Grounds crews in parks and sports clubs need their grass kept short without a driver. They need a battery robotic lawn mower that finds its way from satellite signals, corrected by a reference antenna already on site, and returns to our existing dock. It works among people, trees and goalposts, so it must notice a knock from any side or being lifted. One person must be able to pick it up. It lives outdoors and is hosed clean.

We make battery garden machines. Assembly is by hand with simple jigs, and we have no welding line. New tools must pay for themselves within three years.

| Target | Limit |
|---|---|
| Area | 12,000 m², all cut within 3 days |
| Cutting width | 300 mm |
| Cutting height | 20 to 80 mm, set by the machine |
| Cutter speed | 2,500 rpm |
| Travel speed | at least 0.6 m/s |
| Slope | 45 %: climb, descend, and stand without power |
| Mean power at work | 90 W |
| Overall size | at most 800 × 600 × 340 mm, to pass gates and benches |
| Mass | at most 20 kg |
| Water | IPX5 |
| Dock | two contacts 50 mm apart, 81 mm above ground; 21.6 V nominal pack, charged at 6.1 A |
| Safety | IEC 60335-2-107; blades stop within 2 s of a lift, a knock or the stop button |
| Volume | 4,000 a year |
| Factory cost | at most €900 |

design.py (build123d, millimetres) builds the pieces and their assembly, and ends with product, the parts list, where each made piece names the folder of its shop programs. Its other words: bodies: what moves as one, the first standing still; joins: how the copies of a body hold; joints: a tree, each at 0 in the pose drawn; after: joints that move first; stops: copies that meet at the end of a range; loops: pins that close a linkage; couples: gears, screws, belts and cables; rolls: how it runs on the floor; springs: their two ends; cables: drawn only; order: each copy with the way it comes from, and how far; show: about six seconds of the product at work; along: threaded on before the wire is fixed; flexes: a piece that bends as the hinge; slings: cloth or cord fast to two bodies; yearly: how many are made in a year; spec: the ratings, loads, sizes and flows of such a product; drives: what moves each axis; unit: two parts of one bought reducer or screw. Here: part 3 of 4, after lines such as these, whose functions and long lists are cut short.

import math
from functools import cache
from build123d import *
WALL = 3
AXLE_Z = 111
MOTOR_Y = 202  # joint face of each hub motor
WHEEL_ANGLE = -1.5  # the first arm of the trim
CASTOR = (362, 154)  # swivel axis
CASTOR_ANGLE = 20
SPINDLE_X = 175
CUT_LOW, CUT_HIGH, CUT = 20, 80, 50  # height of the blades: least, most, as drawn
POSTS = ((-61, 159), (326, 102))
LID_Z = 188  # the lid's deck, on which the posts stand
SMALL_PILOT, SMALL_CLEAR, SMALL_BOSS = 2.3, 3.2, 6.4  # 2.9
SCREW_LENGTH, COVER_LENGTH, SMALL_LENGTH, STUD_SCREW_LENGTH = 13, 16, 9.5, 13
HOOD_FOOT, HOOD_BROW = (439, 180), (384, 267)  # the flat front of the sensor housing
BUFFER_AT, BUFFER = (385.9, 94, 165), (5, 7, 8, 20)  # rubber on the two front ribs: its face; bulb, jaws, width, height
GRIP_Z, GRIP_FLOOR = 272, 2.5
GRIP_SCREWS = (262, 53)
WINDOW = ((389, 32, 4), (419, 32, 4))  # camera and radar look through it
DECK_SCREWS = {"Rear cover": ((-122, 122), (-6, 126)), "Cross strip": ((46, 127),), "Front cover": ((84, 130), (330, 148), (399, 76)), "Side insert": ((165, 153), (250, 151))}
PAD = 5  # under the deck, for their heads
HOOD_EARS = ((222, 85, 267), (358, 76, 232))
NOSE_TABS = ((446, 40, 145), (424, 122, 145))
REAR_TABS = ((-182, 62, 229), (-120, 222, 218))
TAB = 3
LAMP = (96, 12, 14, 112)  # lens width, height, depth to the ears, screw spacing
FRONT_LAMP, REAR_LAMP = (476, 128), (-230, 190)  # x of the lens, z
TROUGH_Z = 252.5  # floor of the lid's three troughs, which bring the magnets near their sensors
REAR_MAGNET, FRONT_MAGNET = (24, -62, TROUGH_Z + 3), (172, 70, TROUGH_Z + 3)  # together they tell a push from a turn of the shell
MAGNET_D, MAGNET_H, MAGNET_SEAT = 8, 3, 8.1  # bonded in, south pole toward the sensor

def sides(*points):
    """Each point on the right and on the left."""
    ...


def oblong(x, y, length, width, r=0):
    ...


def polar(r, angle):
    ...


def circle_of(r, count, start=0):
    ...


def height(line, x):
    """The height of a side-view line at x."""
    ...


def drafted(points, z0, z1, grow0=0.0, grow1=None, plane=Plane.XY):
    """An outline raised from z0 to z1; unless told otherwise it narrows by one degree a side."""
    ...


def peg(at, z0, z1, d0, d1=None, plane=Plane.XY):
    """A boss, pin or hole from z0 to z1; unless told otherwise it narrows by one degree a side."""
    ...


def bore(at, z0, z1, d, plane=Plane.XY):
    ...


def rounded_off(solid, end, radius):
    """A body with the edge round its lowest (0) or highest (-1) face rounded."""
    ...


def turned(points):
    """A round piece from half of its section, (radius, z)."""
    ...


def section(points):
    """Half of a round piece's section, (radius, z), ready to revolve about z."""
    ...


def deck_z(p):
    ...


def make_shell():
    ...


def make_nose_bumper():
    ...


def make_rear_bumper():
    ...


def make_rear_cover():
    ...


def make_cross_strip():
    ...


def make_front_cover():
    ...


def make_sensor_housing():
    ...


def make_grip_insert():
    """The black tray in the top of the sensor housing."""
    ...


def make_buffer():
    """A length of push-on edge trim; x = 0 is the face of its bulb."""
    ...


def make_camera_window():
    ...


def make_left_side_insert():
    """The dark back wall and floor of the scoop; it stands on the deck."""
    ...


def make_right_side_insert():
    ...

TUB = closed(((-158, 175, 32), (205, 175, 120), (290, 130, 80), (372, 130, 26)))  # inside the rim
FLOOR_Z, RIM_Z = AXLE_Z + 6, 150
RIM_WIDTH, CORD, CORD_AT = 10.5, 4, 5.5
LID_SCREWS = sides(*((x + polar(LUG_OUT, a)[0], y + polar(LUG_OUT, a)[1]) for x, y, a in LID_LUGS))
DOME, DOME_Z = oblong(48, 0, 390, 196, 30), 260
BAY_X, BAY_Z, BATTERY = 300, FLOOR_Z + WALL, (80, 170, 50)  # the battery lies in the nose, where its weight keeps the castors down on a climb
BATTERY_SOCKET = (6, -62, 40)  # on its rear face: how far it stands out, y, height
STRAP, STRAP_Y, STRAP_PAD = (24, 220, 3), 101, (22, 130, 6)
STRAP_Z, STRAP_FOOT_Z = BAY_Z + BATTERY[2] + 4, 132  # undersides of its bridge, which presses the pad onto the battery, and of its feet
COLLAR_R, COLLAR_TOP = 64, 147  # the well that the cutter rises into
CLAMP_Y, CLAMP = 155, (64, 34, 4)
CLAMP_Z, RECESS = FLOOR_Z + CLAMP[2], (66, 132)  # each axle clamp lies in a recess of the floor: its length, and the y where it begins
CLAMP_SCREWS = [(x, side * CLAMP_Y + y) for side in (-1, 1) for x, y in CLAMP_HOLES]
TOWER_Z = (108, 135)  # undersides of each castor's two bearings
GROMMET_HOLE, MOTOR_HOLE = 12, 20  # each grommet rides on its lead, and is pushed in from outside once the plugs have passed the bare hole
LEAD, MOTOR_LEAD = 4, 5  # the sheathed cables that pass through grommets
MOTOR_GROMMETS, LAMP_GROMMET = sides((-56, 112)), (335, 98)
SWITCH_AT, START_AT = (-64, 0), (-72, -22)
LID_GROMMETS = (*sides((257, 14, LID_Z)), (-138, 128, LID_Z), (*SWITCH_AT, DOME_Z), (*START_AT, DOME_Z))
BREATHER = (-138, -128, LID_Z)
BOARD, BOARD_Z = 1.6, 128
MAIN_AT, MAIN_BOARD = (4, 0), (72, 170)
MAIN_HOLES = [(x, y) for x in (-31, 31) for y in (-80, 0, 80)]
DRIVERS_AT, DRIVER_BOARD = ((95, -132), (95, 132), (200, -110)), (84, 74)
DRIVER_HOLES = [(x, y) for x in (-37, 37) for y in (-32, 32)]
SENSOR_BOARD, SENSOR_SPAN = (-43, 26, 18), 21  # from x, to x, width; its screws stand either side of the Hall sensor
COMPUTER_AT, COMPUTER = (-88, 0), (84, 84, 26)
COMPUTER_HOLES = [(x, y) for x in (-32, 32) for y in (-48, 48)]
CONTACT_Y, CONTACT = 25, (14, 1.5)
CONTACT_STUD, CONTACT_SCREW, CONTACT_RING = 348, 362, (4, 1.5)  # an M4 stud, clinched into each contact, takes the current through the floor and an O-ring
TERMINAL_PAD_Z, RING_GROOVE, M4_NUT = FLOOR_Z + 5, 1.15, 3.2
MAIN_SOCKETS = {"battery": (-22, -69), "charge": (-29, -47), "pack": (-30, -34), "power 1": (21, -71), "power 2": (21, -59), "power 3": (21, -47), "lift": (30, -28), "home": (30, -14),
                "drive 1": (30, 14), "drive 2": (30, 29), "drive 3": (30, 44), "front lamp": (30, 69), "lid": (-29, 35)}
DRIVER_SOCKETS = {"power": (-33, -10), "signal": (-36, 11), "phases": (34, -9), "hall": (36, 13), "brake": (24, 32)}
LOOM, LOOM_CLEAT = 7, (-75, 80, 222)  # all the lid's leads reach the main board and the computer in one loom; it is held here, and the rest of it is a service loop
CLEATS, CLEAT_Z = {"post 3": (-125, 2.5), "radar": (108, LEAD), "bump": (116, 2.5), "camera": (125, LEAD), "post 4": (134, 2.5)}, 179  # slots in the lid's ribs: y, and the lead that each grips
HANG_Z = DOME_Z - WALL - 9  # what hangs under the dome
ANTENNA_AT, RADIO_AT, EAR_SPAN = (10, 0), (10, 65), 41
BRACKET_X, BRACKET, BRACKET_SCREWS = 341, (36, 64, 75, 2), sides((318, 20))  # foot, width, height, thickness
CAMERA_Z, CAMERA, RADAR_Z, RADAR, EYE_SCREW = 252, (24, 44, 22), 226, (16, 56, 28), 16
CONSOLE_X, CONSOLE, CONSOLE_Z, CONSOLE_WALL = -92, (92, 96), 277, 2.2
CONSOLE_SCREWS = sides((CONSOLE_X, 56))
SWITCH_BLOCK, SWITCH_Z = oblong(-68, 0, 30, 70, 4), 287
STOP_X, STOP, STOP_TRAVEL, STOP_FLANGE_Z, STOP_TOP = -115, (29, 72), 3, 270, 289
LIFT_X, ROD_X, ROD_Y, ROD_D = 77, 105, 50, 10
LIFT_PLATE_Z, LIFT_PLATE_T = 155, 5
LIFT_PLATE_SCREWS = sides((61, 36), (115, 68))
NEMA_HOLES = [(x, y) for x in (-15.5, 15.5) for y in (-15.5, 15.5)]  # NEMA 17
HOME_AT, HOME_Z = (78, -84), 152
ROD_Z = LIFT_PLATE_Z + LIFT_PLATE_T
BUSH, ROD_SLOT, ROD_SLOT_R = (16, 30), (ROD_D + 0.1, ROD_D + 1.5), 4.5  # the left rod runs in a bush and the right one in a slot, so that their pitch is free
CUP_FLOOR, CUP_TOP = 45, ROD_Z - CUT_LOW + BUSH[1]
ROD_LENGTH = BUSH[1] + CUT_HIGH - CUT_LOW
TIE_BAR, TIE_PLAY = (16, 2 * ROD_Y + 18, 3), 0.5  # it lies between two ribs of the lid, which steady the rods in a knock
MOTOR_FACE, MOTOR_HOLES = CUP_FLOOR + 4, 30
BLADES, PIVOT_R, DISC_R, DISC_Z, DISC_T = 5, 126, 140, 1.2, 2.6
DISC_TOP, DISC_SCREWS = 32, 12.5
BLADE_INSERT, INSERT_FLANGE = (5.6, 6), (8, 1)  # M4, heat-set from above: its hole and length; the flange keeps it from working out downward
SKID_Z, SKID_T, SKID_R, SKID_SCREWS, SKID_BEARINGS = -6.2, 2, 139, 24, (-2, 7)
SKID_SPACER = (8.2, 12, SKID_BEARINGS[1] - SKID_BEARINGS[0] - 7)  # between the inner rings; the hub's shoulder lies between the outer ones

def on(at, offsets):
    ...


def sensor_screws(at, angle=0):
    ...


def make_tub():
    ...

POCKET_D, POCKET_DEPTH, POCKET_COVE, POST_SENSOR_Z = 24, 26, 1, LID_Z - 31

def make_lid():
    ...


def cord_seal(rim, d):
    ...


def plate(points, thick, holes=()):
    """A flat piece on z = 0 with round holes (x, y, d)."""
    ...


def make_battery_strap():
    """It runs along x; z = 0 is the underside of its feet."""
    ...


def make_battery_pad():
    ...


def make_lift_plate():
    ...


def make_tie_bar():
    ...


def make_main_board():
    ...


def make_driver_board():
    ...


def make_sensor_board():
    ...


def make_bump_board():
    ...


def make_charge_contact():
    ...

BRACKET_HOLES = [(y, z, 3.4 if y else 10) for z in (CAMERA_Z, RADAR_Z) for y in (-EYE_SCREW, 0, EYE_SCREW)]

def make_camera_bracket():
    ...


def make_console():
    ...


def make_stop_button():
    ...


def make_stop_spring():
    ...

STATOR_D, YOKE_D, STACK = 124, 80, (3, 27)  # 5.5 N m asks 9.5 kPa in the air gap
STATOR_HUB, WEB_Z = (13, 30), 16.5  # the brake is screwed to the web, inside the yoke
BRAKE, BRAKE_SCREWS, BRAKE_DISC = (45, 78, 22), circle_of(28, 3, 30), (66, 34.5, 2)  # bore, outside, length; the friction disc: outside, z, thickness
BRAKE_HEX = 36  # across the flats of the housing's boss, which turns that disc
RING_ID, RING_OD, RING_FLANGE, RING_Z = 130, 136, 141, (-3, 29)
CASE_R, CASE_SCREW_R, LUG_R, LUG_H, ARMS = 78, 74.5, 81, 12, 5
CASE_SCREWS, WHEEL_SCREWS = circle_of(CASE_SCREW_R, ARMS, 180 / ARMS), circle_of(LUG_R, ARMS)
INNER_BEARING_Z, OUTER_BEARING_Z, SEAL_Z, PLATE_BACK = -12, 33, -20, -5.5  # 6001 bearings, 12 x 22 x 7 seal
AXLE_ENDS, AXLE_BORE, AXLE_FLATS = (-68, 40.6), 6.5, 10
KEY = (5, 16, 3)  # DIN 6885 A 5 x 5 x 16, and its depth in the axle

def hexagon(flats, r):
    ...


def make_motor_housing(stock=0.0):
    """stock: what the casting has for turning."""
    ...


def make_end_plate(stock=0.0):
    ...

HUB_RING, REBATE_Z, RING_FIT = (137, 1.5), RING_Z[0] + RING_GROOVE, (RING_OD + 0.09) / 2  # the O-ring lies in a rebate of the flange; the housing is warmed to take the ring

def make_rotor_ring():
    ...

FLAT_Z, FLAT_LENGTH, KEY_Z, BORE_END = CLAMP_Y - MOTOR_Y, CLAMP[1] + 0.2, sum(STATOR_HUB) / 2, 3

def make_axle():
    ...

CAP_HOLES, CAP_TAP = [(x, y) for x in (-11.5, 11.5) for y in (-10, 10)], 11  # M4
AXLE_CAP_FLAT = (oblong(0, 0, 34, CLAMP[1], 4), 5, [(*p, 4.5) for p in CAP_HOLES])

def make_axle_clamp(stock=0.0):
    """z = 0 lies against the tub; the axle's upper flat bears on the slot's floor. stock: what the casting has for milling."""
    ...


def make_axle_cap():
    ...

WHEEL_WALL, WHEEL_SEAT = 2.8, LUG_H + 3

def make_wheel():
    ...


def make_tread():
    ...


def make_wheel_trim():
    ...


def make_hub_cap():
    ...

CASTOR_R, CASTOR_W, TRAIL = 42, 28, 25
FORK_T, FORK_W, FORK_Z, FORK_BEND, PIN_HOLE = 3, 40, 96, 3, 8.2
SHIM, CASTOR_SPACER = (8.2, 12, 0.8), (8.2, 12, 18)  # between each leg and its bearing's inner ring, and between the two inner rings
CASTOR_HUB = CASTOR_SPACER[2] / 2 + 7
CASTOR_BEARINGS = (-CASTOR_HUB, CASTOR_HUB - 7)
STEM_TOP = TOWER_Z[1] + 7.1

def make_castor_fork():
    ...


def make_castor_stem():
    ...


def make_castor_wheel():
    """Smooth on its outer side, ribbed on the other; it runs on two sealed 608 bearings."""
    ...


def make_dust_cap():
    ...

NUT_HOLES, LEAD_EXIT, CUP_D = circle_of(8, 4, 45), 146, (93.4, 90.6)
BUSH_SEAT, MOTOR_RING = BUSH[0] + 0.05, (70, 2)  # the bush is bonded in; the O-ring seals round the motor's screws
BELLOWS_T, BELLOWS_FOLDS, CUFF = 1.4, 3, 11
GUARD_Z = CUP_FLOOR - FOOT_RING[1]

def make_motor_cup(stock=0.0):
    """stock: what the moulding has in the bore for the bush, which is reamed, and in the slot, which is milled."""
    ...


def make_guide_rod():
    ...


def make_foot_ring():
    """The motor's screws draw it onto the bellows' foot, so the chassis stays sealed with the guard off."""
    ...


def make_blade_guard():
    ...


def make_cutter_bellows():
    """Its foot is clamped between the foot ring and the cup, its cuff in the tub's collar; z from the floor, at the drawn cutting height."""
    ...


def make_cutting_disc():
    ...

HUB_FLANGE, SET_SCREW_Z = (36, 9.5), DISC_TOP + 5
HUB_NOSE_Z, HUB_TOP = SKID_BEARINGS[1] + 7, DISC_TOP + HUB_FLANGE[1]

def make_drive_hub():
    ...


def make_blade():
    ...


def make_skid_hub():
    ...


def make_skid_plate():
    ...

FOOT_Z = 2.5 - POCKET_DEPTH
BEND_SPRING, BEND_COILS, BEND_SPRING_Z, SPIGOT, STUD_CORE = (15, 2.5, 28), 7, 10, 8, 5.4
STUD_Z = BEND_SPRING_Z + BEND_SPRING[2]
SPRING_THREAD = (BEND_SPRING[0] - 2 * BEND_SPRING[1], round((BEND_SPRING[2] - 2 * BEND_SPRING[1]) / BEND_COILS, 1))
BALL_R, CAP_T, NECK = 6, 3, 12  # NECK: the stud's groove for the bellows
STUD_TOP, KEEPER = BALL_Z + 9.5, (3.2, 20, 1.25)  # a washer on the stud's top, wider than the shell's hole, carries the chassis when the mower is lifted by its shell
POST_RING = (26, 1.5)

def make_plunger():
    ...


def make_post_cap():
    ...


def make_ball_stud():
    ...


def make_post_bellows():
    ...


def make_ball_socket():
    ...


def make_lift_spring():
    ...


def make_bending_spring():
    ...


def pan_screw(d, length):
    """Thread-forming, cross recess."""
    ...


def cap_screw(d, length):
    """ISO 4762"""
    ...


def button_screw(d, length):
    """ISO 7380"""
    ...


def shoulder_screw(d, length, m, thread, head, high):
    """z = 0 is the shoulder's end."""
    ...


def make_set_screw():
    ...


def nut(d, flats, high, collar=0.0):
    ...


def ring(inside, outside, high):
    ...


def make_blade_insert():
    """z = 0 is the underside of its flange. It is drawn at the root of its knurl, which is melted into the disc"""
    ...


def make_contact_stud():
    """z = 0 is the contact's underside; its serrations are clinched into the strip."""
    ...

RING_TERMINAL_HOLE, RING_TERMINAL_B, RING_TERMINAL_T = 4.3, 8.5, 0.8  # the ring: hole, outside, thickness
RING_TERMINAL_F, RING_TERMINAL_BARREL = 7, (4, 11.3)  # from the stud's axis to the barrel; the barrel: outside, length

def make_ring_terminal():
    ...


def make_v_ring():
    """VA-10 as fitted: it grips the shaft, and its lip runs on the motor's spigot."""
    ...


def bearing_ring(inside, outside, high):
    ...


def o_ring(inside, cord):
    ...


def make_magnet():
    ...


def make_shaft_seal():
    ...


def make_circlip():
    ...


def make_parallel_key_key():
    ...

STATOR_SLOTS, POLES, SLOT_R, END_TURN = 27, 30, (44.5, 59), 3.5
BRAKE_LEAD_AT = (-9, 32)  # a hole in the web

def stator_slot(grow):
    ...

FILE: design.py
def make_stator_stack():
    (low, high), yoke, r = STATOR_HUB, YOKE_D / 2, STATOR_D / 2
    with BuildPart() as stack:
        revolve(section(((7, low + 0.4), (7.4, low), (yoke, low), (yoke, STACK[0]), (r, STACK[0]), (r, STACK[1]), (yoke, STACK[1]), (yoke, WEB_Z), (12, WEB_Z), (12, high), (7, high))), Axis.Z)
        add([Rot(Z=360 * k / STATOR_SLOTS) * (stator_slot(0) + drafted(oblong(r - 1, 0, 6, 2), *STACK, 0, 0)) for k in range(STATOR_SLOTS)], mode=Mode.SUBTRACT)
        add(drafted(oblong(0, 7, KEY[0], 4.6), low, high, 0, 0), mode=Mode.SUBTRACT)
        add([bore(p, low, WEB_Z, 4.5) for p in (*BRAKE_SCREWS, BRAKE_LEAD_AT)], mode=Mode.SUBTRACT)
    return stack.part


def make_stator_winding():
    inside, outside = SLOT_R[0] - 1.5, SLOT_R[1] + 1
    with BuildPart() as winding:
        for z, way in zip(STACK, (-1, 1)):
            revolve(section(((inside, z), (outside, z), (outside, z + way * END_TURN, 2), (inside, z + way * END_TURN, 2))), Axis.Z)
        add([Rot(Z=360 * k / STATOR_SLOTS) * stator_slot(-0.1) for k in range(STATOR_SLOTS)])
    return winding.part


def make_magnet_ring():
    with BuildPart() as magnets:
        add(ring(STATOR_D + 1, RING_ID - 0.06, STACK[1] - STACK[0]))
        with PolarLocations(STATOR_D / 2 + 0.5, POLES):
            Box(3, 1, 2 * STACK[1], mode=Mode.SUBTRACT)  # between the poles
    return magnets.part


def make_brake():
    """Coil, armature and cover plate; its springs clamp the disc whenever the coil is dead."""
    inside, outside, top = BRAKE[0] / 2, BRAKE[1] / 2, WEB_Z + BRAKE[2]
    d, z, thick = BRAKE_DISC
    with BuildPart() as brake:
        revolve(section(((inside, WEB_Z), (outside, WEB_Z, 0.5), (outside, top, 0.5), (inside, top), (inside, z + thick), (d / 2 + 1, z + thick), (d / 2 + 1, z), (inside, z))), Axis.Z)
        add([bore(p, WEB_Z, WEB_Z + 9, 4) for p in BRAKE_SCREWS], mode=Mode.SUBTRACT)
    return brake.part


def make_brake_disc():
    d, z, thick = BRAKE_DISC
    with BuildPart() as disc:
        add(bore((0, 0), z + 0.05, z + thick - 0.05, d))
        add(drafted(hexagon(BRAKE_HEX, 1.5), z, z + thick, 0.15, 0.15), mode=Mode.SUBTRACT)
    return disc.part


def make_cutter_motor():
    """z = 0 is its face."""
    with BuildPart() as motor:
        revolve(section(((4.1, -3), (13, -3), (13, 0), (40, 0), (40, 58, 4), (16, 58), (15, 63), (0, 63), (0, 20), (4.1, 20))), Axis.Z)
        add([bore(p, 0, 9, 4) for p in circle_of(MOTOR_HOLES, 6)], mode=Mode.SUBTRACT)
    return motor.part


SHAFT_END = SKID_BEARINGS[0] + 0.2 - MOTOR_FACE


def make_cutter_shaft():
    with BuildPart() as shaft:
        revolve(section(((0, SHAFT_END + 12), (2, SHAFT_END + 12), (2, SHAFT_END), (3.6, SHAFT_END), (3.99, SHAFT_END + 0.4), (3.99, HUB_TOP - MOTOR_FACE), (5, HUB_TOP - MOTOR_FACE), (5, -3.2), (4, -3.2), (4, 19.9), (0, 19.9))), Axis.Z)
        with Locations((4.5, 0, SET_SCREW_Z - MOTOR_FACE)):
            Box(2, 8, 7, mode=Mode.SUBTRACT)
    return shaft.part


def make_lift_motor():
    with BuildPart() as motor:
        with Locations((0, 0, -17)):
            Box(42.3, 42.3, 34)
        chamfer(motor.edges().filter_by(Axis.Z), 4.5)
        add(bore((0, 0), 0, 2, 22))
        add([bore((0, 0), -7, 2, 8.2), *(bore(p, -4.5, 0, 3) for p in NEMA_HOLES)], mode=Mode.SUBTRACT)
    return motor.part


def make_lead_screw():
    return turned(((0, -6.9), (4, -6.9), (4, 99.2), (3.2, 100), (0, 100)))


def make_lead_nut():
    """z = 0 is the face of its flange."""
    with BuildPart() as piece:
        revolve(section(((4.05, -13.5), (5.1, -13.5), (5.1, -3.5), (11, -3.5), (11, 0), (5.1, 0), (5.1, 1.5), (4.05, 1.5))), Axis.Z)
        add([bore(p, -3.5, 0, 3) for p in NUT_HOLES], mode=Mode.SUBTRACT)
    return piece.part


def grommet_for(cable, hole=GROMMET_HOLE):
    r = hole / 2
    return turned(((cable / 2, 2.5), (r + 2.5, 2.5, 1), (r + 2.5, 0), (r, 0), (r, -WALL), (r + 0.8, -WALL), (r + 0.8, -WALL - 0.8), (r - 1.4, -WALL - 4), (cable / 2, -WALL - 4)))


def make_breather():
    return turned(((0, 5), (8.5, 5, 2), (8.5, 0), (6, 0), (6, -WALL), (6.5, -WALL), (5.4, -WALL - 3), (4.4, -WALL - 3), (4.4, 2), (0, 2)))


def case(length, width, high, r=3, z=0):
    return rounded_off(drafted(oblong(0, 0, length, width, r), z, z + high, 0, 0), -1, r / 2)


def make_battery():
    rear, (proud, *at) = -BATTERY[0] / 2, BATTERY_SOCKET
    with BuildPart() as pack:
        add(rounded_off(case(*BATTERY, 6), 0, 3))
        add(drafted(oblong(*at, 24, 12, 2), rear + 1, rear - proud, 0, 0, Plane.YZ))  # its socket
    return pack.part


def make_computer():
    with BuildPart() as computer:
        add(plate(oblong(0, 0, COMPUTER[0], 106, 4), 2, [(*p, SMALL_CLEAR) for p in COMPUTER_HOLES]))
        add(case(COMPUTER[0], COMPUTER[1], COMPUTER[2] - 8))
        with GridLocations(7, 1, 11, 1):
            with Locations((0, 0, COMPUTER[2] - 5)):
                Box(2, COMPUTER[1] - 8, 10)  # heat spreader
    return computer.part


def hung_unit(body):
    """z = 0 bears on the lid's bosses."""
    with BuildPart() as unit:
        add(Pos(Z=-2) * plate(oblong(0, 0, 2 * EAR_SPAN + 9, 14, 4), 2, [(*p, SMALL_CLEAR) for p in circle_of(EAR_SPAN, 2)]))
        add(body)
    return unit.part


def make_antenna():
    return hung_unit(turned(((0, -6), (35, -6), (35, 0), (30, 7.5, 4), (0, 7.5))))


def make_radio():
    return hung_unit(case(66, 44, 13, z=-7))


def eye(size, lens):
    """A sealed sensor; x = 0 is its back."""
    with BuildPart() as unit:
        add(drafted(oblong(0, 0, *size[1:], 4), 0, size[0], 0, 0, Plane.YZ))
        if lens:
            add(peg((0, 0), size[0], size[0] + 4, lens, lens - 2, Plane.YZ))
        add([bore((y, 0), 0, 8, 3, Plane.YZ) for y in (-EYE_SCREW, EYE_SCREW)], mode=Mode.SUBTRACT)
    return unit.part


LAMP_SOCKET = 10


def make_lamp():
    """x = 0 is the face of its lens."""
    with BuildPart() as lamp:
        add(drafted(oblong(0, 0, *LAMP[:2], 4), -LAMP[2], 0, 0, 0, Plane.YZ))
        add(drafted(oblong(0, 0, LAMP[3] + 10, LAMP[1] + 2, 4), -LAMP[2] - 2.5, -LAMP[2], 0, 0, Plane.YZ))
        add(bore((0, 0), -LAMP[2] - LAMP_SOCKET, -LAMP[2], 9, Plane.YZ))  # its lead unplugs here when the shell comes off
        add([bore((side * LAMP[3] / 2, 0), -LAMP[2] - 3, -LAMP[2], SMALL_CLEAR, Plane.YZ) for side in (-1, 1)], mode=Mode.SUBTRACT)
    return lamp.part


def make_main_switch():
    return turned(((0, -15), (6, -15), (6, 0), (8, 0), (8, 3), (6.8, 3), (6.8, 8, 2), (0, 8)))


def make_start_button():
    return turned(((0, -15), (6, -15), (6, 0), (7.5, 0), (7.5, 1.5, 0.6), (5, 1.5), (5, 2.5, 0.6), (0, 2.5)))


# ================================================================ places
def up(p, z, turn=0):
    return Location((p[0], p[1], z), (0, 0, turn))


def down(p, z):
    return Location((p[0], p[1], z), (180, 0, 0))


SIDES = (-1, 1)  # right, left
AXLES = [Plane((0, s * MOTOR_Y, AXLE_Z), x_dir=(-s, 0, 0), z_dir=(0, s, 0)).location for s in SIDES]
HUBS = [axle * Rot(Z=WHEEL_ANGLE) for axle in AXLES]
CASTORS = [up(p, 0, CASTOR_ANGLE) for p in sides(CASTOR)]
CUTTER = up((SPINDLE_X, 0), CUT)
PIVOTS = [CUTTER * Rot(Z=360 * k / BLADES) * Pos(PIVOT_R, 0) for k in range(BLADES)]
POST_AT = sides(*POSTS)
STANDS = [up(p, LID_Z) for p in POST_AT]
RODS = sides((ROD_X, ROD_Y))
NUT_Z = CUT + CUP_TOP - WALL
LAMPS = [Location((FRONT_LAMP[0], 0, FRONT_LAMP[1])), Location((REAR_LAMP[0], 0, REAR_LAMP[1]), (0, 0, 180))]
# Hall sensor boards and the two three-axis bump boards: place, height of the top, turn
SENSORS = [*((p, POST_SENSOR_Z, 180 * (p[0] < 0)) for p in POST_AT), ((STOP_X, 0), HANG_Z, 90), (HOME_AT, HOME_Z, 0)]
BUMP_SENSORS = [(REAR_MAGNET, HANG_Z, 0), (FRONT_MAGNET, HANG_Z, 180)]
LID_SENSORS = [*SENSORS[:-1], *BUMP_SENSORS]
CONTACT_STUDS = sides((CONTACT_STUD, CONTACT_Y))
TERMINALS = [up(p, TERMINAL_PAD_Z + M4_NUT, -90) for p in CONTACT_STUDS]
CASTOR_WHEELS = [place * Location((-TRAIL, 0, CASTOR_R), (-90 * s, 0, 0)) for place, s in zip(CASTORS, SIDES)]
AXLE_CAP_Z = AXLE_Z - AXLE_FLATS / 2 - AXLE_CAP_FLAT[1]
FACE_WAY = (Vector(HOOD_BROW[0], 0, HOOD_BROW[1]) - Vector(HOOD_FOOT[0], 0, HOOD_FOOT[1])).normalized()
PANE_X = (WINDOW[0][0] + WINDOW[1][0]) / 2
PANE_AT = Plane((PANE_X, 0, height((HOOD_BROW, HOOD_FOOT), PANE_X)), x_dir=FACE_WAY, z_dir=(FACE_WAY.Z, 0, -FACE_WAY.X))
DECK_AT = {name: sides(*places) for name, places in DECK_SCREWS.items()}

if __name__ == "__main__":
    screw, cover_screw, small_screw, clamp_screw = pan_screw(4.2, SCREW_LENGTH), pan_screw(4.2, COVER_LENGTH), pan_screw(2.9, SMALL_LENGTH), pan_screw(4.8, 19)
    m3, long_m3, m4, long_m4, m5, long_m5 = (button_screw(*size) for size in ((3, 6), (3, 8), (4, 10), (4, 14), (5, 10), (5, 12)))
    case_screw, wheel_screw = cap_screw(3, 12), cap_screw(5, 12)
    hub_inner, hub_outer, small_inner, small_outer = bearing_ring(12, 17.1, 8), bearing_ring(17.7, 28, 8), bearing_ring(8, 12.5, 7), bearing_ring(13.1, 22, 7)
    washer, magnet, grommet, lamp, sensor_board, driver_board = ring(4.3, 12, 1), make_magnet(), grommet_for(LEAD), make_lamp(), make_sensor_board(), make_driver_board()
    motor_grommet, lead_seal, hub_ring = grommet_for(MOTOR_LEAD, MOTOR_HOLE), ring(MOTOR_LEAD, AXLE_BORE + 0.3, 8), o_ring(*HUB_RING)
    axle, clamp, key, circlip, stack, winding, seal = make_axle(), make_axle_clamp(), make_parallel_key_key(), make_circlip(), make_stator_stack(), make_stator_winding(), make_shaft_seal()
    housing, end_plate, rotor_ring, magnet_ring = make_motor_housing(), make_end_plate(), make_rotor_ring(), make_magnet_ring()
    brake, brake_disc, axle_cap, cap_bolt = make_brake(), make_brake_disc(), make_axle_cap(), cap_screw(4, 14)
    wheel, tread, trim, hub_cap = make_wheel(), make_tread(), make_wheel_trim(), make_hub_cap()
    fork, stem, castor_wheel, castor_spacer, dust_cap = make_castor_fork(), make_castor_stem(), make_castor_wheel(), ring(*CASTOR_SPACER), make_dust_cap()
    castor_pin, pin_nut, stem_nut = shoulder_screw(8, FORK_W, 6, 11, 13, 5.5), nut(6, 10, 5.2, 1.8), nut(8, 13, 4)
    blade, blade_screw, blade_insert = make_blade(), shoulder_screw(6, DISC_Z, 4, BLADE_INSERT[1], 10, 2.4), make_blade_insert()
    rod, buffer, bump_board, shim, switch_nut = make_guide_rod(), make_buffer(), make_bump_board(), ring(*SHIM), nut(12, 14, 2.5)
    contact, contact_stud, contact_ring, terminal = make_charge_contact(), make_contact_stud(), o_ring(*CONTACT_RING), make_ring_terminal()
    contact_nut, terminal_nut, keeper, keeper_screw = nut(4, 7, M4_NUT), nut(4, 7, 3.5, 1.5), ring(*KEEPER), pan_screw(2.9, STUD_SCREW_LENGTH)
    plunger, post_cap, stud, post_bellows, socket = make_plunger(), make_post_cap(), make_ball_stud(), make_post_bellows(), make_ball_socket()
    lift_spring, bending_spring, post_ring = make_lift_spring(), make_bending_spring(), o_ring(*POST_RING)
    assembly = Compound(children=[
        Location() * make_shell(),  # Shell-1
        Location() * make_nose_bumper(),  # Nose bumper-1
        Location() * make_rear_bumper(),  # Rear bumper-1
        Location() * make_front_cover(),  # Front cover-1
        Location() * make_rear_cover(),  # Rear cover-1
        Location() * make_cross_strip(),  # Cross strip-1
        Location() * make_sensor_housing(),  # Sensor housing-1
        Location() * make_grip_insert(),  # Grip insert-1
        *[down(p, GRIP_Z - GRIP_FLOOR) * small_screw for p in sides(GRIP_SCREWS)],  # Grip screw
        PANE_AT.location * make_camera_window(),  # Camera window-1
        Location() * make_right_side_insert(),  # Right side insert-1
        Location() * make_left_side_insert(),  # Left side insert-1
        *[place * socket for place in STANDS],  # Ball socket
        *[place * lamp for place in LAMPS],  # Lamp
        *[place * Location((-LAMP[2] - 2.5, s * LAMP[3] / 2, 0), (0, -90, 0)) * small_screw for place in LAMPS for s in SIDES],  # Lamp screw

        *[down(p, deck_z(p) - PAD) * cover_screw for places in DECK_AT.values() for p in places],  # Cover screw
        *[down(p, p[2]) * screw for p in sides(*HOOD_EARS)],  # Sensor housing screw
        *[down(p, p[2] - TAB) * screw for p in sides(*NOSE_TABS, *REAR_TABS)],  # Bumper screw
        *[up(p, p[2]) * magnet for p in (REAR_MAGNET, FRONT_MAGNET)],  # Bump magnet
        *[up(p, p[2]) * buffer for p in sides(BUFFER_AT)],  # Buffer

        Location() * make_tub(),  # Tub-1
        Location() * make_lid(),  # Lid-1
        Pos(Z=RIM_Z - 3 + CORD / 2) * cord_seal(TUB, CORD),  # Cord seal-1
        *[up(p, RIM_Z + WALL) * screw for p in LID_SCREWS],  # Lid screw
        down(LAMP_GROMMET, FLOOR_Z) * grommet,  # Tub grommet-1
        *[down(p, FLOOR_Z) * motor_grommet for p in MOTOR_GROMMETS],  # Motor grommet
        *[up(p, p[2]) * grommet for p in LID_GROMMETS],  # Lid grommet
        up(BREATHER, LID_Z) * make_breather(),  # Breather-1
        up((BAY_X, 0), BAY_Z) * make_battery(),  # Battery-1
        up((BAY_X, 0), STRAP_Z - STRAP_PAD[2]) * make_battery_pad(),  # Battery pad-1
        up((BAY_X, 0), STRAP_FOOT_Z, 90) * make_battery_strap(),  # Battery strap-1
        *[up(p, STRAP_FOOT_Z + STRAP[2]) * screw for p in sides((BAY_X, STRAP_Y))],  # Strap screw
        *[Pos(Y=s * CONTACT_Y) * contact for s in SIDES],  # Charge contact
        *[down(p, FLOOR_Z - CONTACT[1]) * small_screw for p in sides((CONTACT_SCREW, CONTACT_Y))],  # Contact screw
        *[up(p, FLOOR_Z - CONTACT[1]) * contact_stud for p in CONTACT_STUDS],  # Contact stud
        *[up(p, FLOOR_Z + RING_GROOVE / 2) * contact_ring for p in CONTACT_STUDS],  # Contact O-ring
        *[up(p, TERMINAL_PAD_Z) * contact_nut for p in CONTACT_STUDS],  # Contact nut
        *[place * terminal for place in TERMINALS],  # Ring terminal
        *[place * Pos(Z=RING_TERMINAL_T) * terminal_nut for place in TERMINALS],  # Terminal nut
        up(MAIN_AT, BOARD_Z) * make_main_board(),  # Main board-1
        *[up(p, BOARD_Z) * driver_board for p in DRIVERS_AT],  # Driver board
        *[up(p, z - BOARD, turn) * sensor_board for p, z, turn in SENSORS],  # Sensor board
        *[up(p, z - BOARD, turn) * bump_board for p, z, turn in BUMP_SENSORS],  # Bump board
        up(COMPUTER_AT, BOARD_Z) * make_computer(),  # Vision computer-1
        *[up(p, BOARD_Z + BOARD) * small_screw for p in on(MAIN_AT, MAIN_HOLES) + [q for at in DRIVERS_AT for q in on(at, DRIVER_HOLES)]],  # Board screw
        *[up(p, BOARD_Z + 2) * small_screw for p in on(COMPUTER_AT, COMPUTER_HOLES)],  # Computer screw
        *[up(p, HOME_Z) * small_screw for p in sensor_screws(HOME_AT)],  # Home sensor screw
        *[down(q, z - BOARD) * small_screw for p, z, turn in LID_SENSORS for q in sensor_screws(p, turn)],  # Sensor screw
        up(ANTENNA_AT, HANG_Z) * make_antenna(),  # RTK antenna-1
        up(RADIO_AT, HANG_Z) * make_radio(),  # Radio module-1
        *[down(p, HANG_Z - 2) * small_screw for at in (ANTENNA_AT, RADIO_AT) for p in on(at, circle_of(EAR_SPAN, 2))],  # Radio screw
        Location() * make_camera_bracket(),  # Camera bracket-1
        Location((BRACKET_X, 0, CAMERA_Z)) * eye(CAMERA, 14),  # Camera-1
        Location((BRACKET_X, 0, RADAR_Z)) * eye(RADAR, 0),  # Radar-1
        *[Location((BRACKET_X - BRACKET[3], y, z), (0, -90, 0)) * m3 for y, z, _d in BRACKET_HOLES if y],  # Camera screw
        *[up(p, LID_Z + BRACKET[3]) * screw for p in BRACKET_SCREWS],  # Bracket screw
        Location() * make_console(),  # Console-1
        Location() * make_stop_button(),  # Stop button-1
        up((STOP_X, 0), TROUGH_Z) * make_stop_spring(),  # Stop spring-1
        up((STOP_X, 0), TROUGH_Z + STOP_TRAVEL) * magnet,  # Stop magnet-1
        up(SWITCH_AT, SWITCH_Z) * make_main_switch(),  # Main switch-1
        up(START_AT, SWITCH_Z) * make_start_button(),  # Start button-1
        *[up(p, SWITCH_Z - CONSOLE_WALL - 2.5) * switch_nut for p in (SWITCH_AT, START_AT)],  # Switch nut
        *[up(p, DOME_Z + WALL) * screw for p in CONSOLE_SCREWS],  # Console screw

        *[place * axle for place in AXLES],  # Axle
        *[place * Pos(Z=AXLE_ENDS[0]) * lead_seal for place in AXLES],  # Lead seal
        *[up((0, s * CLAMP_Y), CLAMP_Z) * clamp for s in SIDES],  # Axle clamp
        *[down(p, CLAMP_Z - CLAMP[2]) * clamp_screw for p in CLAMP_SCREWS],  # Clamp screw
        *[up((0, s * CLAMP_Y), AXLE_CAP_Z) * axle_cap for s in SIDES],  # Axle cap
        *[down(p, AXLE_CAP_Z) * cap_bolt for s in SIDES for p in on((0, s * CLAMP_Y), CAP_HOLES)],  # Axle cap screw
        *[place * Plane((0, 7 - KEY[2], KEY_Z), x_dir=(0, 0, 1), z_dir=(0, 1, 0)).location * key for place in AXLES],  # Key
        *[place * stack for place in AXLES],  # Hub motor stator
        *[place * winding for place in AXLES],  # Hub motor winding
        *[place * Pos(Z=STATOR_HUB[1]) * circlip for place in AXLES],  # Circlip
        *[place * brake for place in AXLES],  # Brake
        *[place * brake_disc for place in HUBS],  # Brake disc
        *[place * down(p, STATOR_HUB[0]) * m4 for place in AXLES for p in BRAKE_SCREWS],  # Brake screw
        *[place * Pos(Z=z) * hub_inner for place in AXLES for z in (INNER_BEARING_Z, OUTER_BEARING_Z)],  # Hub bearing inner ring
        *[place * Pos(Z=z) * hub_outer for place in HUBS for z in (INNER_BEARING_Z, OUTER_BEARING_Z)],  # Hub bearing outer ring
        *[place * Pos(Z=SEAL_Z) * seal for place in HUBS],  # Shaft seal
        *[place * end_plate for place in HUBS],  # End plate
        *[place * housing for place in HUBS],  # Motor housing
        *[place * rotor_ring for place in HUBS],  # Rotor ring
        *[place * Pos(Z=(RING_Z[0] + REBATE_Z) / 2) * hub_ring for place in HUBS],  # Hub O-ring
        *[place * Pos(Z=STACK[0]) * magnet_ring for place in HUBS],  # Hub motor rotor magnets
        *[place * down(p, PLATE_BACK) * case_screw for place in HUBS for p in CASE_SCREWS],  # End plate screw
        *[place * wheel for place in HUBS],  # Wheel
        *[place * tread for place in HUBS],  # Tread
        *[place * up(p, WHEEL_SEAT) * wheel_screw for place in HUBS for p in WHEEL_SCREWS],  # Wheel screw, thread lock
        *[place * trim for place in HUBS],  # Wheel trim
        *[place * hub_cap for place in HUBS],  # Hub cap

        *[place * stem for place in CASTORS],  # Castor stem
        *[place * fork for place in CASTORS],  # Castor fork
        *[place * Pos(Z=FORK_Z - FORK_T - 4) * stem_nut for place in CASTORS],  # Stem nut
        *[place * castor_wheel for place in CASTOR_WHEELS],  # Castor wheel
        *[place * Pos(Z=z) * small_inner for place in CASTOR_WHEELS for z in CASTOR_BEARINGS],  # Castor wheel bearing inner ring
        *[place * Pos(Z=z) * small_outer for place in CASTOR_WHEELS for z in CASTOR_BEARINGS],  # Castor wheel bearing outer ring
        *[place * Pos(Z=-CASTOR_SPACER[2] / 2) * castor_spacer for place in CASTOR_WHEELS],  # Castor spacer
        *[place * Pos(Z=z) * shim for place in CASTOR_WHEELS for z in (-CASTOR_HUB - SHIM[2], CASTOR_HUB)],  # Castor washer
        *[place * Location((-TRAIL, -s * FORK_W / 2, CASTOR_R), (-90 * s, 0, 0)) * castor_pin for place, s in zip(CASTORS, SIDES)],  # Castor pin
        *[place * Location((-TRAIL, -s * FORK_W / 2, CASTOR_R), (90 * s, 0, 0)) * pin_nut for place, s in zip(CASTORS, SIDES)],  # Pin nut
        *[place * Pos(Z=z) * small_inner for place in CASTORS for z in TOWER_Z],  # Castor bearing inner ring
        *[place * Pos(Z=z) * small_outer for place in CASTORS for z in TOWER_Z],  # Castor bearing outer ring
        *[place * Pos(Z=STEM_TOP) * washer for place in CASTORS],  # Stem washer
        *[place * Pos(Z=STEM_TOP + 1) * m4 for place in CASTORS],  # Stem screw
        *[place * Pos(Z=RIM_Z) * dust_cap for place in CASTORS],  # Dust cap

        Pos(Z=LIFT_PLATE_Z) * make_lift_plate(),  # Lift plate-1
        *[up(p, ROD_Z) * cover_screw for p in LIFT_PLATE_SCREWS],  # Lift plate screw
        up((LIFT_X, 0), LIFT_PLATE_Z) * make_lift_motor(),  # Lift motor-1
        up((LIFT_X, 0), LIFT_PLATE_Z) * make_lead_screw(),  # Lead screw-1
        up((LIFT_X, 0), NUT_Z) * make_lead_nut(),  # Lead nut-1
        *[up(p, ROD_Z) * long_m3 for p in on((LIFT_X, 0), NEMA_HOLES)],  # Lift motor screw
        *[up(p, NUT_Z + WALL) * m3 for p in on((LIFT_X, 0), NUT_HOLES)],  # Lead nut screw
        *[up(p, ROD_Z) * rod for p in RODS],  # Guide rod
        *[down(p, LIFT_PLATE_Z) * long_m5 for p in RODS],  # Rod screw, thread lock
        up((ROD_X, 0), ROD_Z + ROD_LENGTH) * make_tie_bar(),  # Tie bar-1
        *[up(p, ROD_Z + ROD_LENGTH + TIE_BAR[2]) * m5 for p in RODS],  # Tie bar screw
        CUTTER * make_motor_cup(),  # Motor cup-1
        up(RODS[1], CUT + CUP_TOP - BUSH[1]) * ring(ROD_D + 0.08, *BUSH),  # Guide bush-1
        up(HOME_AT, CUT + CUP_TOP - BUSH[1] - MAGNET_H) * magnet,  # Home magnet-1
        up((SPINDLE_X, 0), 0) * make_cutter_bellows(),  # Cutter bellows-1
        up((SPINDLE_X, 0), COLLAR_TOP - 8.5) * ring(2 * (COLLAR_R - 0.5 - BELLOWS_T), 2 * (COLLAR_R + 0.3 - BELLOWS_T), 8),  # Bellows band-1
        CUTTER * Pos(Z=GUARD_Z) * make_foot_ring(),  # Foot ring-1
        CUTTER * make_blade_guard(),  # Blade guard-1
        CUTTER * Pos(Z=MOTOR_FACE - 0.75) * o_ring(*MOTOR_RING),  # Motor O-ring-1
        CUTTER * Pos(Z=MOTOR_FACE) * make_cutter_motor(),  # Cutter motor-1
        CUTTER * Pos(Z=MOTOR_FACE) * make_cutter_shaft(),  # Cutter motor shaft-1
        *[CUTTER * down(p, GUARD_Z) * long_m4 for p in circle_of(MOTOR_HOLES, 3)],  # Cutter motor screw
        *[CUTTER * down(p, GUARD_Z - WALL) * button_screw(4, 16) for p in circle_of(MOTOR_HOLES, 3, 60)],  # Guard screw
        CUTTER * Pos(Z=HUB_TOP) * make_v_ring(),  # V-ring-1
        CUTTER * make_drive_hub(),  # Drive hub-1
        CUTTER * Location((13.5, 0, SET_SCREW_Z), (0, 90, 0)) * make_set_screw(),  # Set screw-1
        CUTTER * make_cutting_disc(),  # Cutting disc-1
        *[CUTTER * down(p, DISC_TOP - DISC_T) * m4 for p in circle_of(DISC_SCREWS, 3, 60)],  # Disc screw
        *[place * blade for place in PIVOTS],  # Blade
        *[place * down((0, 0), DISC_Z) * blade_screw for place in PIVOTS],  # Blade screw
        *[place * Pos(Z=DISC_Z + BLADE_INSERT[1]) * blade_insert for place in PIVOTS],  # Blade insert
        *[CUTTER * Pos(Z=z) * small_inner for z in SKID_BEARINGS],  # Skid bearing inner ring
        *[CUTTER * Pos(Z=z) * small_outer for z in SKID_BEARINGS],  # Skid bearing outer ring
        CUTTER * Pos(Z=SKID_BEARINGS[0] - 1) * washer,  # Spindle washer-1
        CUTTER * down((0, 0), SKID_BEARINGS[0] - 1) * m4,  # Spindle screw-1
        CUTTER * make_skid_hub(),  # Skid hub-1
        CUTTER * Pos(Z=SKID_BEARINGS[0] + 7) * ring(*SKID_SPACER),  # Skid spacer-1
        CUTTER * make_skid_plate(),  # Skid plate-1
        *[CUTTER * down(p, SKID_Z - SKID_T) * small_screw for p in circle_of(SKID_SCREWS, 3)],  # Skid screw

        *[place * plunger for place in STANDS],  # Plunger
        *[place * Pos(Z=-POCKET_DEPTH) * magnet for place in STANDS],  # Plunger magnet
        *[place * Pos(Z=FOOT_Z) * lift_spring for place in STANDS],  # Lift spring
        *[place * post_cap for place in STANDS],  # Post cap
        *[place * Pos(Z=1.15 - POST_RING[1] / 2) * post_ring for place in STANDS],  # Post O-ring
        *[place * up(p, CAP_T) * small_screw for place in STANDS for p in sensor_screws((0, 0))],  # Post screw
        *[place * Pos(Z=BEND_SPRING_Z) * bending_spring for place in STANDS],  # Bending spring
        *[place * stud for place in STANDS],  # Ball stud
        *[place * post_bellows for place in STANDS],  # Post bellows
        *[place * Pos(Z=STUD_TOP) * keeper for place in STANDS],  # Keeper washer
        *[place * Pos(Z=STUD_TOP + KEEPER[2]) * keeper_screw for place in STANDS],  # Keeper screw
    ])


# ================================================================ the product
def some(name, count, first=1):
    return [f"{name}-{k}" for k in range(first, first + count)]


def each(k, *names):
    """Copy k of each of these pieces."""
    return [f"{name}-{k}" for name in names]


def made(material, finish, *names, **more):
    return {name: {"folder": name.lower().replace(" ", "_"), "material": material, "finish": finish, **more} for name in names}


def bought(what, *names, **more):
    return {name: {"bought": what, **more} for name in names}


def thread(d, pitch, start, end, male=False):
    return {"male": male, "d": d, "pitch": pitch, "from": list(start), "to": list(end)}


def put(copies, way=None, travel=40):
    return {"put": [copies] if isinstance(copies, str) else copies, **({"from": list(way), "travel": travel} if way else {})}


def spot(place, x=0, y=0, z=0):
    return list((place * Pos(x, y, z)).position)


ABOVE, BELOW, AHEAD, BEHIND = (0, 0, 1), (0, 0, -1), (1, 0, 0), (-1, 0, 0)
GREY, RED, DARK, BLACK = "#6b6f71 plastic", "#f0303f plastic", "#4c4f52 plastic", "#1e1f21 plastic"
STAINLESS = {"material": "stainless steel 304", "finish": "stainless steel"}
EPDM = {"material": "rubber EPDM", "finish": "black rubber"}
BEARING_STEEL = {"material": "bearing steel 100Cr6", "finish": "bright steel"}
HUB_BEARING, SMALL_BEARING = "sealed ball bearing 6001-2RS, 12 x 28 x 8", "sealed ball bearing 608-2RS, 8 x 22 x 7"
HUB_MOTOR = "wound stator 124 x 24 of a brushless outer-rotor hub motor, 24 V 65 W, 5.5 N m, with three linear Hall sensors as encoder and a thermistor"
HUB_BRAKE = "slim spring-applied brake 5 N m, 18 V 10 W, 78 x 22, for a 36 hexagon"
LIFT_MOTOR = "lead screw stepper motor 17 x 34, Tr8 x 2, 100 long, 0.3 N m"
CUTTER_MOTOR = "brushless DC motor 80 x 63, 18 V 118 W, 2500 rpm, 0.45 N m, with Hall sensors as encoder"  # wound for the empty pack; its driver holds 2500 up to 25.2 V
HANDS = ("right", "left")
FOUR = range(1, 5)


def hub_motor_steps(k, s):
    """The axle is pressed home on a tubular anvil that bears on the inner ring; the lip seal follows over a fitting sleeve, which shields it from the flats."""
    out, back = (0, s, 0), (0, -s, 0)
    inner, outer = (each(n, "Hub bearing inner ring", "Hub bearing outer ring") for n in (2 * k - 1, 2 * k))
    return [
        {"group": f"stator {k}", "steps": [put(each(k, "Hub motor stator", "Hub motor winding")), put(each(k, "Brake", "Brake disc"), out, 25), put(some("Brake screw", 3, 3 * k - 2), back, 25)]},
        {"group": f"axle {k}", "steps": [put(f"Axle-{k}"), put(f"Key-{k}", ABOVE, 15), put(f"@stator {k}", out, 50), put(f"Circlip-{k}", out, 20), put(f"Lead seal-{k}", back, 15)]},
        {"group": f"rotor {k}", "steps": [put(f"Motor housing-{k}"), put(outer, back, 50), put(f"Rotor ring-{k}", back, 40), put(f"Hub motor rotor magnets-{k}", back, 40), put(f"Hub O-ring-{k}", back, 10)]},
        {"group": f"hub motor {k}", "steps": [put(f"End plate-{k}"), put(inner, out, 25), put(f"@axle {k}", out, 80), put(f"Shaft seal-{k}", back, 60), put(f"@rotor {k}", out, 55), put(some("End plate screw", ARMS, ARMS * (k - 1) + 1), back, 20)]},
        put(f"Axle clamp-{k}", BELOW, 30), put(some("Clamp screw", 4, 4 * k - 3), BELOW, 30), put(f"@hub motor {k}", BELOW, 110),
        put(f"Axle cap-{k}", BELOW, 15), put(some("Axle cap screw", 4, 4 * k - 3), BELOW, 25), put(f"Motor grommet-{k}", BELOW, 15)]


def wheel_steps(k, s):
    out = (0, s, 0)
    return [{"group": f"wheel {k}", "steps": [put(f"Wheel-{k}"), put(f"Tread-{k}", out, 55)]}, put(f"@wheel {k}", out, 50),
            put(some("Wheel screw, thread lock", ARMS, ARMS * (k - 1) + 1), out, 55), put(f"Wheel trim-{k}", out, 20), put(f"Hub cap-{k}", out, 15)]


def castor_steps(k, s):
    out = (*polar(s, 90 + CASTOR_ANGLE), 0)
    lower, upper = (each(n, "Castor bearing inner ring", "Castor bearing outer ring") for n in (2 * k - 1, 2 * k))
    back = [-v for v in out]
    inboard, outboard = (each(n, "Castor wheel bearing inner ring", "Castor wheel bearing outer ring") for n in (2 * k - 1, 2 * k))
    return [put(lower, BELOW, 20), put(upper, ABOVE, 25),
            {"group": f"castor wheel {k}", "steps": [put(f"Castor wheel-{k}"), put(inboard, back, 15), put(f"Castor spacer-{k}", out, 35), put(outboard, out, 15)]},
            {"group": f"castor {k}", "steps": [put(f"Castor fork-{k}"), put(f"Castor stem-{k}", ABOVE, 20), put(f"Stem nut-{k}", BELOW, 70), put(f"@castor wheel {k}", BELOW, 65), put(some("Castor washer", 2, 2 * k - 1), BELOW, 55),
                                               put(f"Castor pin-{k}", out, 60), put(f"Pin nut-{k}", back, 20)]},
            put(f"@castor {k}", BELOW, 50), put(f"Stem washer-{k}", ABOVE, 15), put(f"Stem screw-{k}", ABOVE, 25), put(f"Dust cap-{k}", ABOVE, 10)]


def post_steps(k):
    return [{"group": f"post cap {k}", "steps": [put(f"Post cap-{k}"), put(f"Post O-ring-{k}", BELOW, 25)]},
            {"group": f"post {k}", "steps": [put(f"Plunger-{k}"), put(f"Plunger magnet-{k}", BELOW, 10), put(f"Lift spring-{k}", ABOVE, 50), put(f"@post cap {k}", ABOVE, 45), put(f"Bending spring-{k}", ABOVE, 15), put(f"Post bellows-{k}", ABOVE, 45), put(f"Ball stud-{k}", ABOVE, 20)]},
            put(f"@post {k}", ABOVE, 35), put(some("Post screw", 2, 2 * k - 1), ABOVE, 20)]


def lead(d, colour, *corners, body="chassis", last="chassis", moving=0):
    """A cable along straight runs with bends of three and a half diameters; its first so many points ride on body."""
    corners = [Vector(p) for p in corners]
    ways = [(b - a).normalized() for a, b in zip(corners, corners[1:])]
    points = [(corners[0], ways[0])]
    for c, a, b in zip(corners[1:], ways, ways[1:]):
        reach = 3.5 * d * math.tan(math.radians(a.get_angle(b)) / 2)
        points += [(c - a * reach, a), (c + b * reach, b)]
    points.append((corners[-1], ways[-1]))
    return {"d": d, "finish": f"{colour} rubber", "through": [[body if k < moving else last, list(p), list(way)] for k, (p, way) in enumerate(points)]}


def plug(name, z=BOARD_Z + BOARD):
    return (*on(MAIN_AT, [MAIN_SOCKETS[name]])[0], z)


def driver_plug(k, name, z=BOARD_Z + BOARD):
    return (*on(DRIVERS_AT[k - 1], [DRIVER_SOCKETS[name]])[0], z)


def to_main(name, z):
    return plug(name, z), plug(name)


def to_driver(k, name, z):
    return driver_plug(k, name, z), driver_plug(k, name)


def from_sensor(sensor, run):
    """Out of the plug at the end of a sensor board."""
    p, z, turn = sensor
    return [spot(up(p, z + 1.3, turn), SENSOR_BOARD[0] + x) for x in (4, -run)]


def from_terminal(k):
    """Out of a ring terminal's barrel."""
    return [spot(TERMINALS[k - 1], RING_TERMINAL_F + RING_TERMINAL_BARREL[1] + run, 0, 2.1) for run in (0, 20)]


def cleated(name, start, end):
    """Along the slots in the lid's ribs, from x to x."""
    return [(x, CLEATS[name][0], CLEAT_Z) for x in (start, end)]


def from_battery(y):
    """Out of the battery's socket, so far from its middle."""
    proud, middle, z = BATTERY_SOCKET
    return [(BAY_X - BATTERY[0] / 2 - proud - run, middle + y, BAY_Z + z) for run in (0, 22)]


def to_computer(x):
    """Into the computer's left side."""
    return [(COMPUTER_AT[0] + x, COMPUTER[1] / 2 + run, BOARD_Z + 11) for run in (44, 0)]


FORK = (LOOM_CLEAT[0] - 25, *LOOM_CLEAT[1:])  # where the loom branches


product = {
    "name": "Robotic lawn mower, RTK, outdoor",
    "yearly": 4000,
    "pieces": {
        **made("ASA", GREY, "Shell", "Nose bumper", "Rear bumper", "Cross strip", "Sensor housing", "Hub cap"),
        **made("ASA", RED, "Front cover", "Rear cover", "Wheel trim", "Stop button"),
        **made("ASA", "#2f3236 plastic", "Right side insert", "Left side insert"),
        **made("ASA", DARK, "Console"), **made("ASA", BLACK, "Grip insert"),
        **made("PC", "clear", "Camera window"),
        **made("PP-GF30", BLACK, "Tub", "Lid", "Blade guard"),
        **made("PA6-GF30", BLACK, "Motor cup", "Cutting disc", "Skid hub"),
        **made("PP-GF30", DARK, "Wheel"), **made("TPE", BLACK, "Dust cap"),
        **made("TPE", "#38393b plastic", "Tread"),
        **made("PA6", "#3d3f43 plastic", "Castor wheel"), **made("acetal (POM)", BLACK, "Post cap"),
        **made("PA6", BLACK, "Plunger", threads=[thread(*SPRING_THREAD, (0, 0, BEND_SPRING_Z + SPIGOT), (0, 0, BEND_SPRING_Z), True)]),
        **made("acetal (POM)", BLACK, "Ball stud", threads=[thread(*SPRING_THREAD, (0, 0, STUD_Z - SPIGOT), (0, 0, STUD_Z), True)]),
        **made("rubber EPDM", "black rubber", "Ball socket"), **made("rubber EPDM", "black rubber", "Post bellows", "Cutter bellows", flexible=True),
        **made("foam", "black foam", "Battery pad"),
        **made("aluminium A380", "aluminium", "Motor housing", "End plate", "Axle clamp"),
        **made("aluminium 6061-T6", "aluminium", "Drive hub"),
        **made("aluminium 5052-H32", "aluminium", "Skid plate", "Camera bracket"),
        **made("mild steel S235", "zinc steel", "Rotor ring", "Lift plate", "Tie bar", "Battery strap", "Castor fork", "Axle cap", "Foot ring"),
        **made("stainless steel 303", "stainless steel", "Axle", "Guide rod", "Castor stem"),
        **made("stainless steel 420", "stainless steel", "Blade"),
        **made("phosphor bronze", "nickel", "Charge contact"),
        **made("stainless steel 304", "stainless steel", "Lift spring", "Stop spring"),
        **made("stainless steel 304", "stainless steel", "Bending spring", threads=[thread(*SPRING_THREAD, (0, 0, z), (0, 0, z + SPIGOT)) for z in (0, BEND_SPRING[2] - SPIGOT)]),
        **made("FR4", "green", "Main board", "Driver board", "Sensor board", "Bump board"),

        # Every machine screw and plain nut is fitted with thread lock.
        **bought(f"TAPPING 4.2x{COVER_LENGTH}", "Cover screw", "Lift plate screw", **STAINLESS),
        **bought(f"TAPPING 4.2x{SCREW_LENGTH}", "Sensor housing screw", "Bumper screw", "Lid screw", "Strap screw", "Bracket screw", "Console screw", **STAINLESS),
        **bought(f"TAPPING 2.9x{SMALL_LENGTH}", "Lamp screw", "Grip screw", "Contact screw", "Board screw", "Computer screw", "Home sensor screw", "Sensor screw", "Radio screw", "Skid screw", "Post screw", **STAINLESS),
        **bought("TAPPING 4.8x19", "Clamp screw", **STAINLESS), **bought(f"TAPPING 2.9x{STUD_SCREW_LENGTH}", "Keeper screw", **STAINLESS),
        **bought("ISO7380 M3x6", "Camera screw", "Lead nut screw", **STAINLESS), **bought("ISO7380 M3x8", "Lift motor screw", **STAINLESS),
        **bought("ISO7380 M4x10", "Stem screw", "Brake screw", "Disc screw", "Spindle screw", **STAINLESS),
        **bought("ISO7380 M4x14", "Cutter motor screw", **STAINLESS), **bought("ISO7380 M4x16", "Guard screw", **STAINLESS),
        **bought("ISO7380 M5x10", "Tie bar screw", **STAINLESS), **bought("ISO7380 M5x12", "Rod screw, thread lock", **STAINLESS),
        **bought("ISO4762 M3x12", "End plate screw", **STAINLESS), **bought("ISO4762 M5x12", "Wheel screw, thread lock", **STAINLESS),
        **bought("ISO4762 M4x14", "Axle cap screw", **STAINLESS), **bought("ISO4026 M4x10", "Set screw", **STAINLESS),
        **bought("flanged heat-set insert M4 x 6, knurl 6.3 for a 5.6 hole", "Blade insert", material="brass", finish="brass", grams=1, threads=[thread(4, 0.7, (0, 0, INSERT_FLANGE[1]), (0, 0, -BLADE_INSERT[1]))]),
        **bought("self-clinching stud M4 x 18, head 6 x 0.8", "Contact stud", grams=1.7, threads=[thread(4, 0.7, (0, 0, 2), (0, 0, 18), True)], **STAINLESS),
        **bought("ISO4032 M4", "Contact nut", **STAINLESS), **bought("ISO10511 M4", "Terminal nut", **STAINLESS),
        **bought("crimp ring terminal M4, bare, 1.5-2.5 mm2", "Ring terminal", material="copper, tinned", finish="tin", grams=0.9),
        **bought("penny washer 3.2 x 20 x 1.25", "Keeper washer", material="stainless steel 304", finish="blackened steel", grams=3), **bought("shim washer 8.2 x 12 x 0.8", "Castor washer", grams=0.4, **STAINLESS),
        **bought("spacer sleeve 12 x 8.2 x 18, stainless", "Castor spacer", grams=8.5, **STAINLESS),
        **bought("ISO7040 M6", "Pin nut", **STAINLESS), **bought("ISO4035 M8", "Stem nut", **STAINLESS),
        **bought("large washer ISO7093 M4, 12 x 1", "Stem washer", "Spindle washer", grams=0.8, **STAINLESS),
        **bought("shoulder screw 8 x 40, M6, ISO 7379", "Castor pin", grams=23, threads=[thread(6, 1, (0, 0, 0), (0, 0, -11), True)], **STAINLESS),
        **bought("mower blade shoulder screw 6 x 1.2, M4 x 6, with locking patch", "Blade screw", grams=2.3, threads=[thread(4, 0.7, (0, 0, 0), (0, 0, -BLADE_INSERT[1]), True)], **STAINLESS),
        **bought(HUB_BEARING, "Hub bearing inner ring", grams=7, **BEARING_STEEL), **bought(HUB_BEARING, "Hub bearing outer ring", grams=15, **BEARING_STEEL),
        **bought(SMALL_BEARING, "Castor bearing inner ring", "Castor wheel bearing inner ring", "Skid bearing inner ring", grams=3.5, **BEARING_STEEL),
        **bought(SMALL_BEARING, "Castor bearing outer ring", "Castor wheel bearing outer ring", "Skid bearing outer ring", grams=8.5, **BEARING_STEEL),
        **bought("MAGNET 8x3", "Bump magnet", "Stop magnet", "Home magnet", "Plunger magnet"),
        **bought("ORING 26x1.5", "Post O-ring", material="rubber EPDM"), **bought("ORING 70x2", "Motor O-ring", material="rubber EPDM"), **bought("ORING 137x1.5", "Hub O-ring", material="rubber EPDM"),
        **bought("ORING 4x1.5", "Contact O-ring", material="rubber EPDM"), **bought("V-ring seal VA-10, nbr", "V-ring", material="rubber NBR", finish="black rubber", grams=0.5),
        **bought("push-on edge trim with a 5 mm bulb, EPDM, for 1.5 to 2.5 mm sheet, 20 long", "Buffer", grams=2, **EPDM),
        **bought("spacer ring 12 x 8.2 x 2, stainless", "Skid spacer", grams=1, **STAINLESS),
        **bought("rotary shaft seal 12 x 22 x 7, type A, nbr", "Shaft seal", material="rubber", finish="black rubber", grams=4.1),
        **bought("shaft circlip DIN 471 14 x 1, groove 13.4 x 1.1", "Circlip", material="spring steel", finish="blackened spring steel", grams=0.65, flexible=True),
        **bought("parallel key DIN6885 A 5 x 5 x 16, steel C45", "Key", material="steel C45", finish="bright steel", grams=2.93),
        **bought("sintered bronze bush 10 x 16 x 30", "Guide bush", material="sintered bronze", finish="bronze", grams=24),
        **bought("sealing cord 4 mm, EPDM 50 Shore A, joined to a ring", "Cord seal", grams=20, **EPDM),
        **bought("push-in sealing grommet, EPDM, for a 12 mm hole and a 4 mm cable", "Tub grommet", "Lid grommet", grams=1.2, **EPDM),
        **bought("push-in sealing grommet, EPDM, for a 20 mm hole and a 5 mm cable", "Motor grommet", grams=3.7, **EPDM),
        **bought("cable seal, EPDM, for a 6.5 mm bore and a 5 mm cable", "Lead seal", grams=0.2, **EPDM),
        **bought("snap-in breather vent 12 mm with PTFE membrane", "Breather", material="PA6", finish=BLACK, grams=1.5),
        **bought("expanding band clamp 126 x 8", "Bellows band", grams=22, **STAINLESS),
        **bought(HUB_MOTOR, "Hub motor stator", material="laminated silicon steel", finish="steel", grams=950),
        **bought(HUB_MOTOR, "Hub motor winding", material="copper", finish="copper", grams=350),
        **bought(HUB_BRAKE, "Brake", material="steel and copper", finish="zinc steel", grams=440, threads=[thread(4, 0.7, (*p, WEB_Z), (*p, WEB_Z + 9)) for p in BRAKE_SCREWS]),
        **bought(HUB_BRAKE, "Brake disc", material="steel with friction lining", finish="dark grey paint", grams=20),
        **bought("rotor magnet ring 130 x 125 x 24, 30 poles, neodymium", "Hub motor rotor magnets", material="neodymium", finish="nickel", grams=168),
        **bought(CUTTER_MOTOR, "Cutter motor", material="steel and copper", finish="zinc steel", grams=1020, threads=[thread(4, 0.7, (*p, 0), (*p, 9)) for p in circle_of(MOTOR_HOLES, 6)]),
        **bought(CUTTER_MOTOR, "Cutter motor shaft", material="stainless steel 420", finish="stainless steel", grams=28, threads=[thread(4, 0.7, (0, 0, SHAFT_END), (0, 0, SHAFT_END + 12))]),

        **bought(LIFT_MOTOR, "Lift motor", material="aluminium and steel", finish="black paint", grams=220, threads=[thread(3, 0.5, (*p, 0), (*p, -4.5)) for p in NEMA_HOLES]),
        **bought(LIFT_MOTOR, "Lead screw", grams=35, **STAINLESS),
        **bought(LIFT_MOTOR, "Lead nut", material="brass", finish="brass", grams=13, threads=[thread(3, 0.5, (*p, 0), (*p, -3.5)) for p in NUT_HOLES]),
        **bought("lithium-ion battery pack 21.6 V 6 Ah with protection board and thermistor, charge 6.1 A", "Battery", material="lithium-ion cells", finish="#2456a6 plastic", grams=1300),
        **bought("vision computer module 5 V 6 W with heat spreader", "Vision computer", material="aluminium", finish="aluminium", grams=260),
        **bought("RTK GNSS antenna with ground plane", "RTK antenna", material="ceramic and plastic", finish="white plastic", grams=110),
        **bought("RTK receiver with LoRa, 4G, Wi-Fi and Bluetooth radio module 5 V 2 W", "Radio module", material="ABS", finish=DARK, grams=70),
        **bought("sealed camera module 5 V 1 W", "Camera", material="PC", finish=BLACK, grams=35, threads=[thread(3, 0.5, (0, y, 0), (8, y, 0)) for y in (-EYE_SCREW, EYE_SCREW)]),
        **bought("sealed radar module 60 GHz 5 V 1 W", "Radar", material="PC", finish=BLACK, grams=35, threads=[thread(3, 0.5, (0, y, 0), (8, y, 0)) for y in (-EYE_SCREW, EYE_SCREW)]),
        **bought("sealed LED lamp module 24 V 1.5 W", "Lamp", material="PC", finish="#d9dcde plastic", grams=28),
        **bought("sealed latching push switch 12 mm, 24 V 2 A", "Main switch", material="PA6", finish="#2f3236 plastic", grams=8, threads=[thread(12, 0.75, (0, 0, 0), (0, 0, -12), True)]),
        **bought("sealed momentary push switch 12 mm, 24 V 2 A", "Start button", material="PA6", finish="#2f3236 plastic", grams=6, threads=[thread(12, 0.75, (0, 0, 0), (0, 0, -12), True)]),
        **bought("panel nut M12 x 0.75", "Switch nut", material="brass", finish="nickel", grams=1.2, threads=[thread(12, 0.75, (0, 0, 0), (0, 0, 2.5))]),
    },
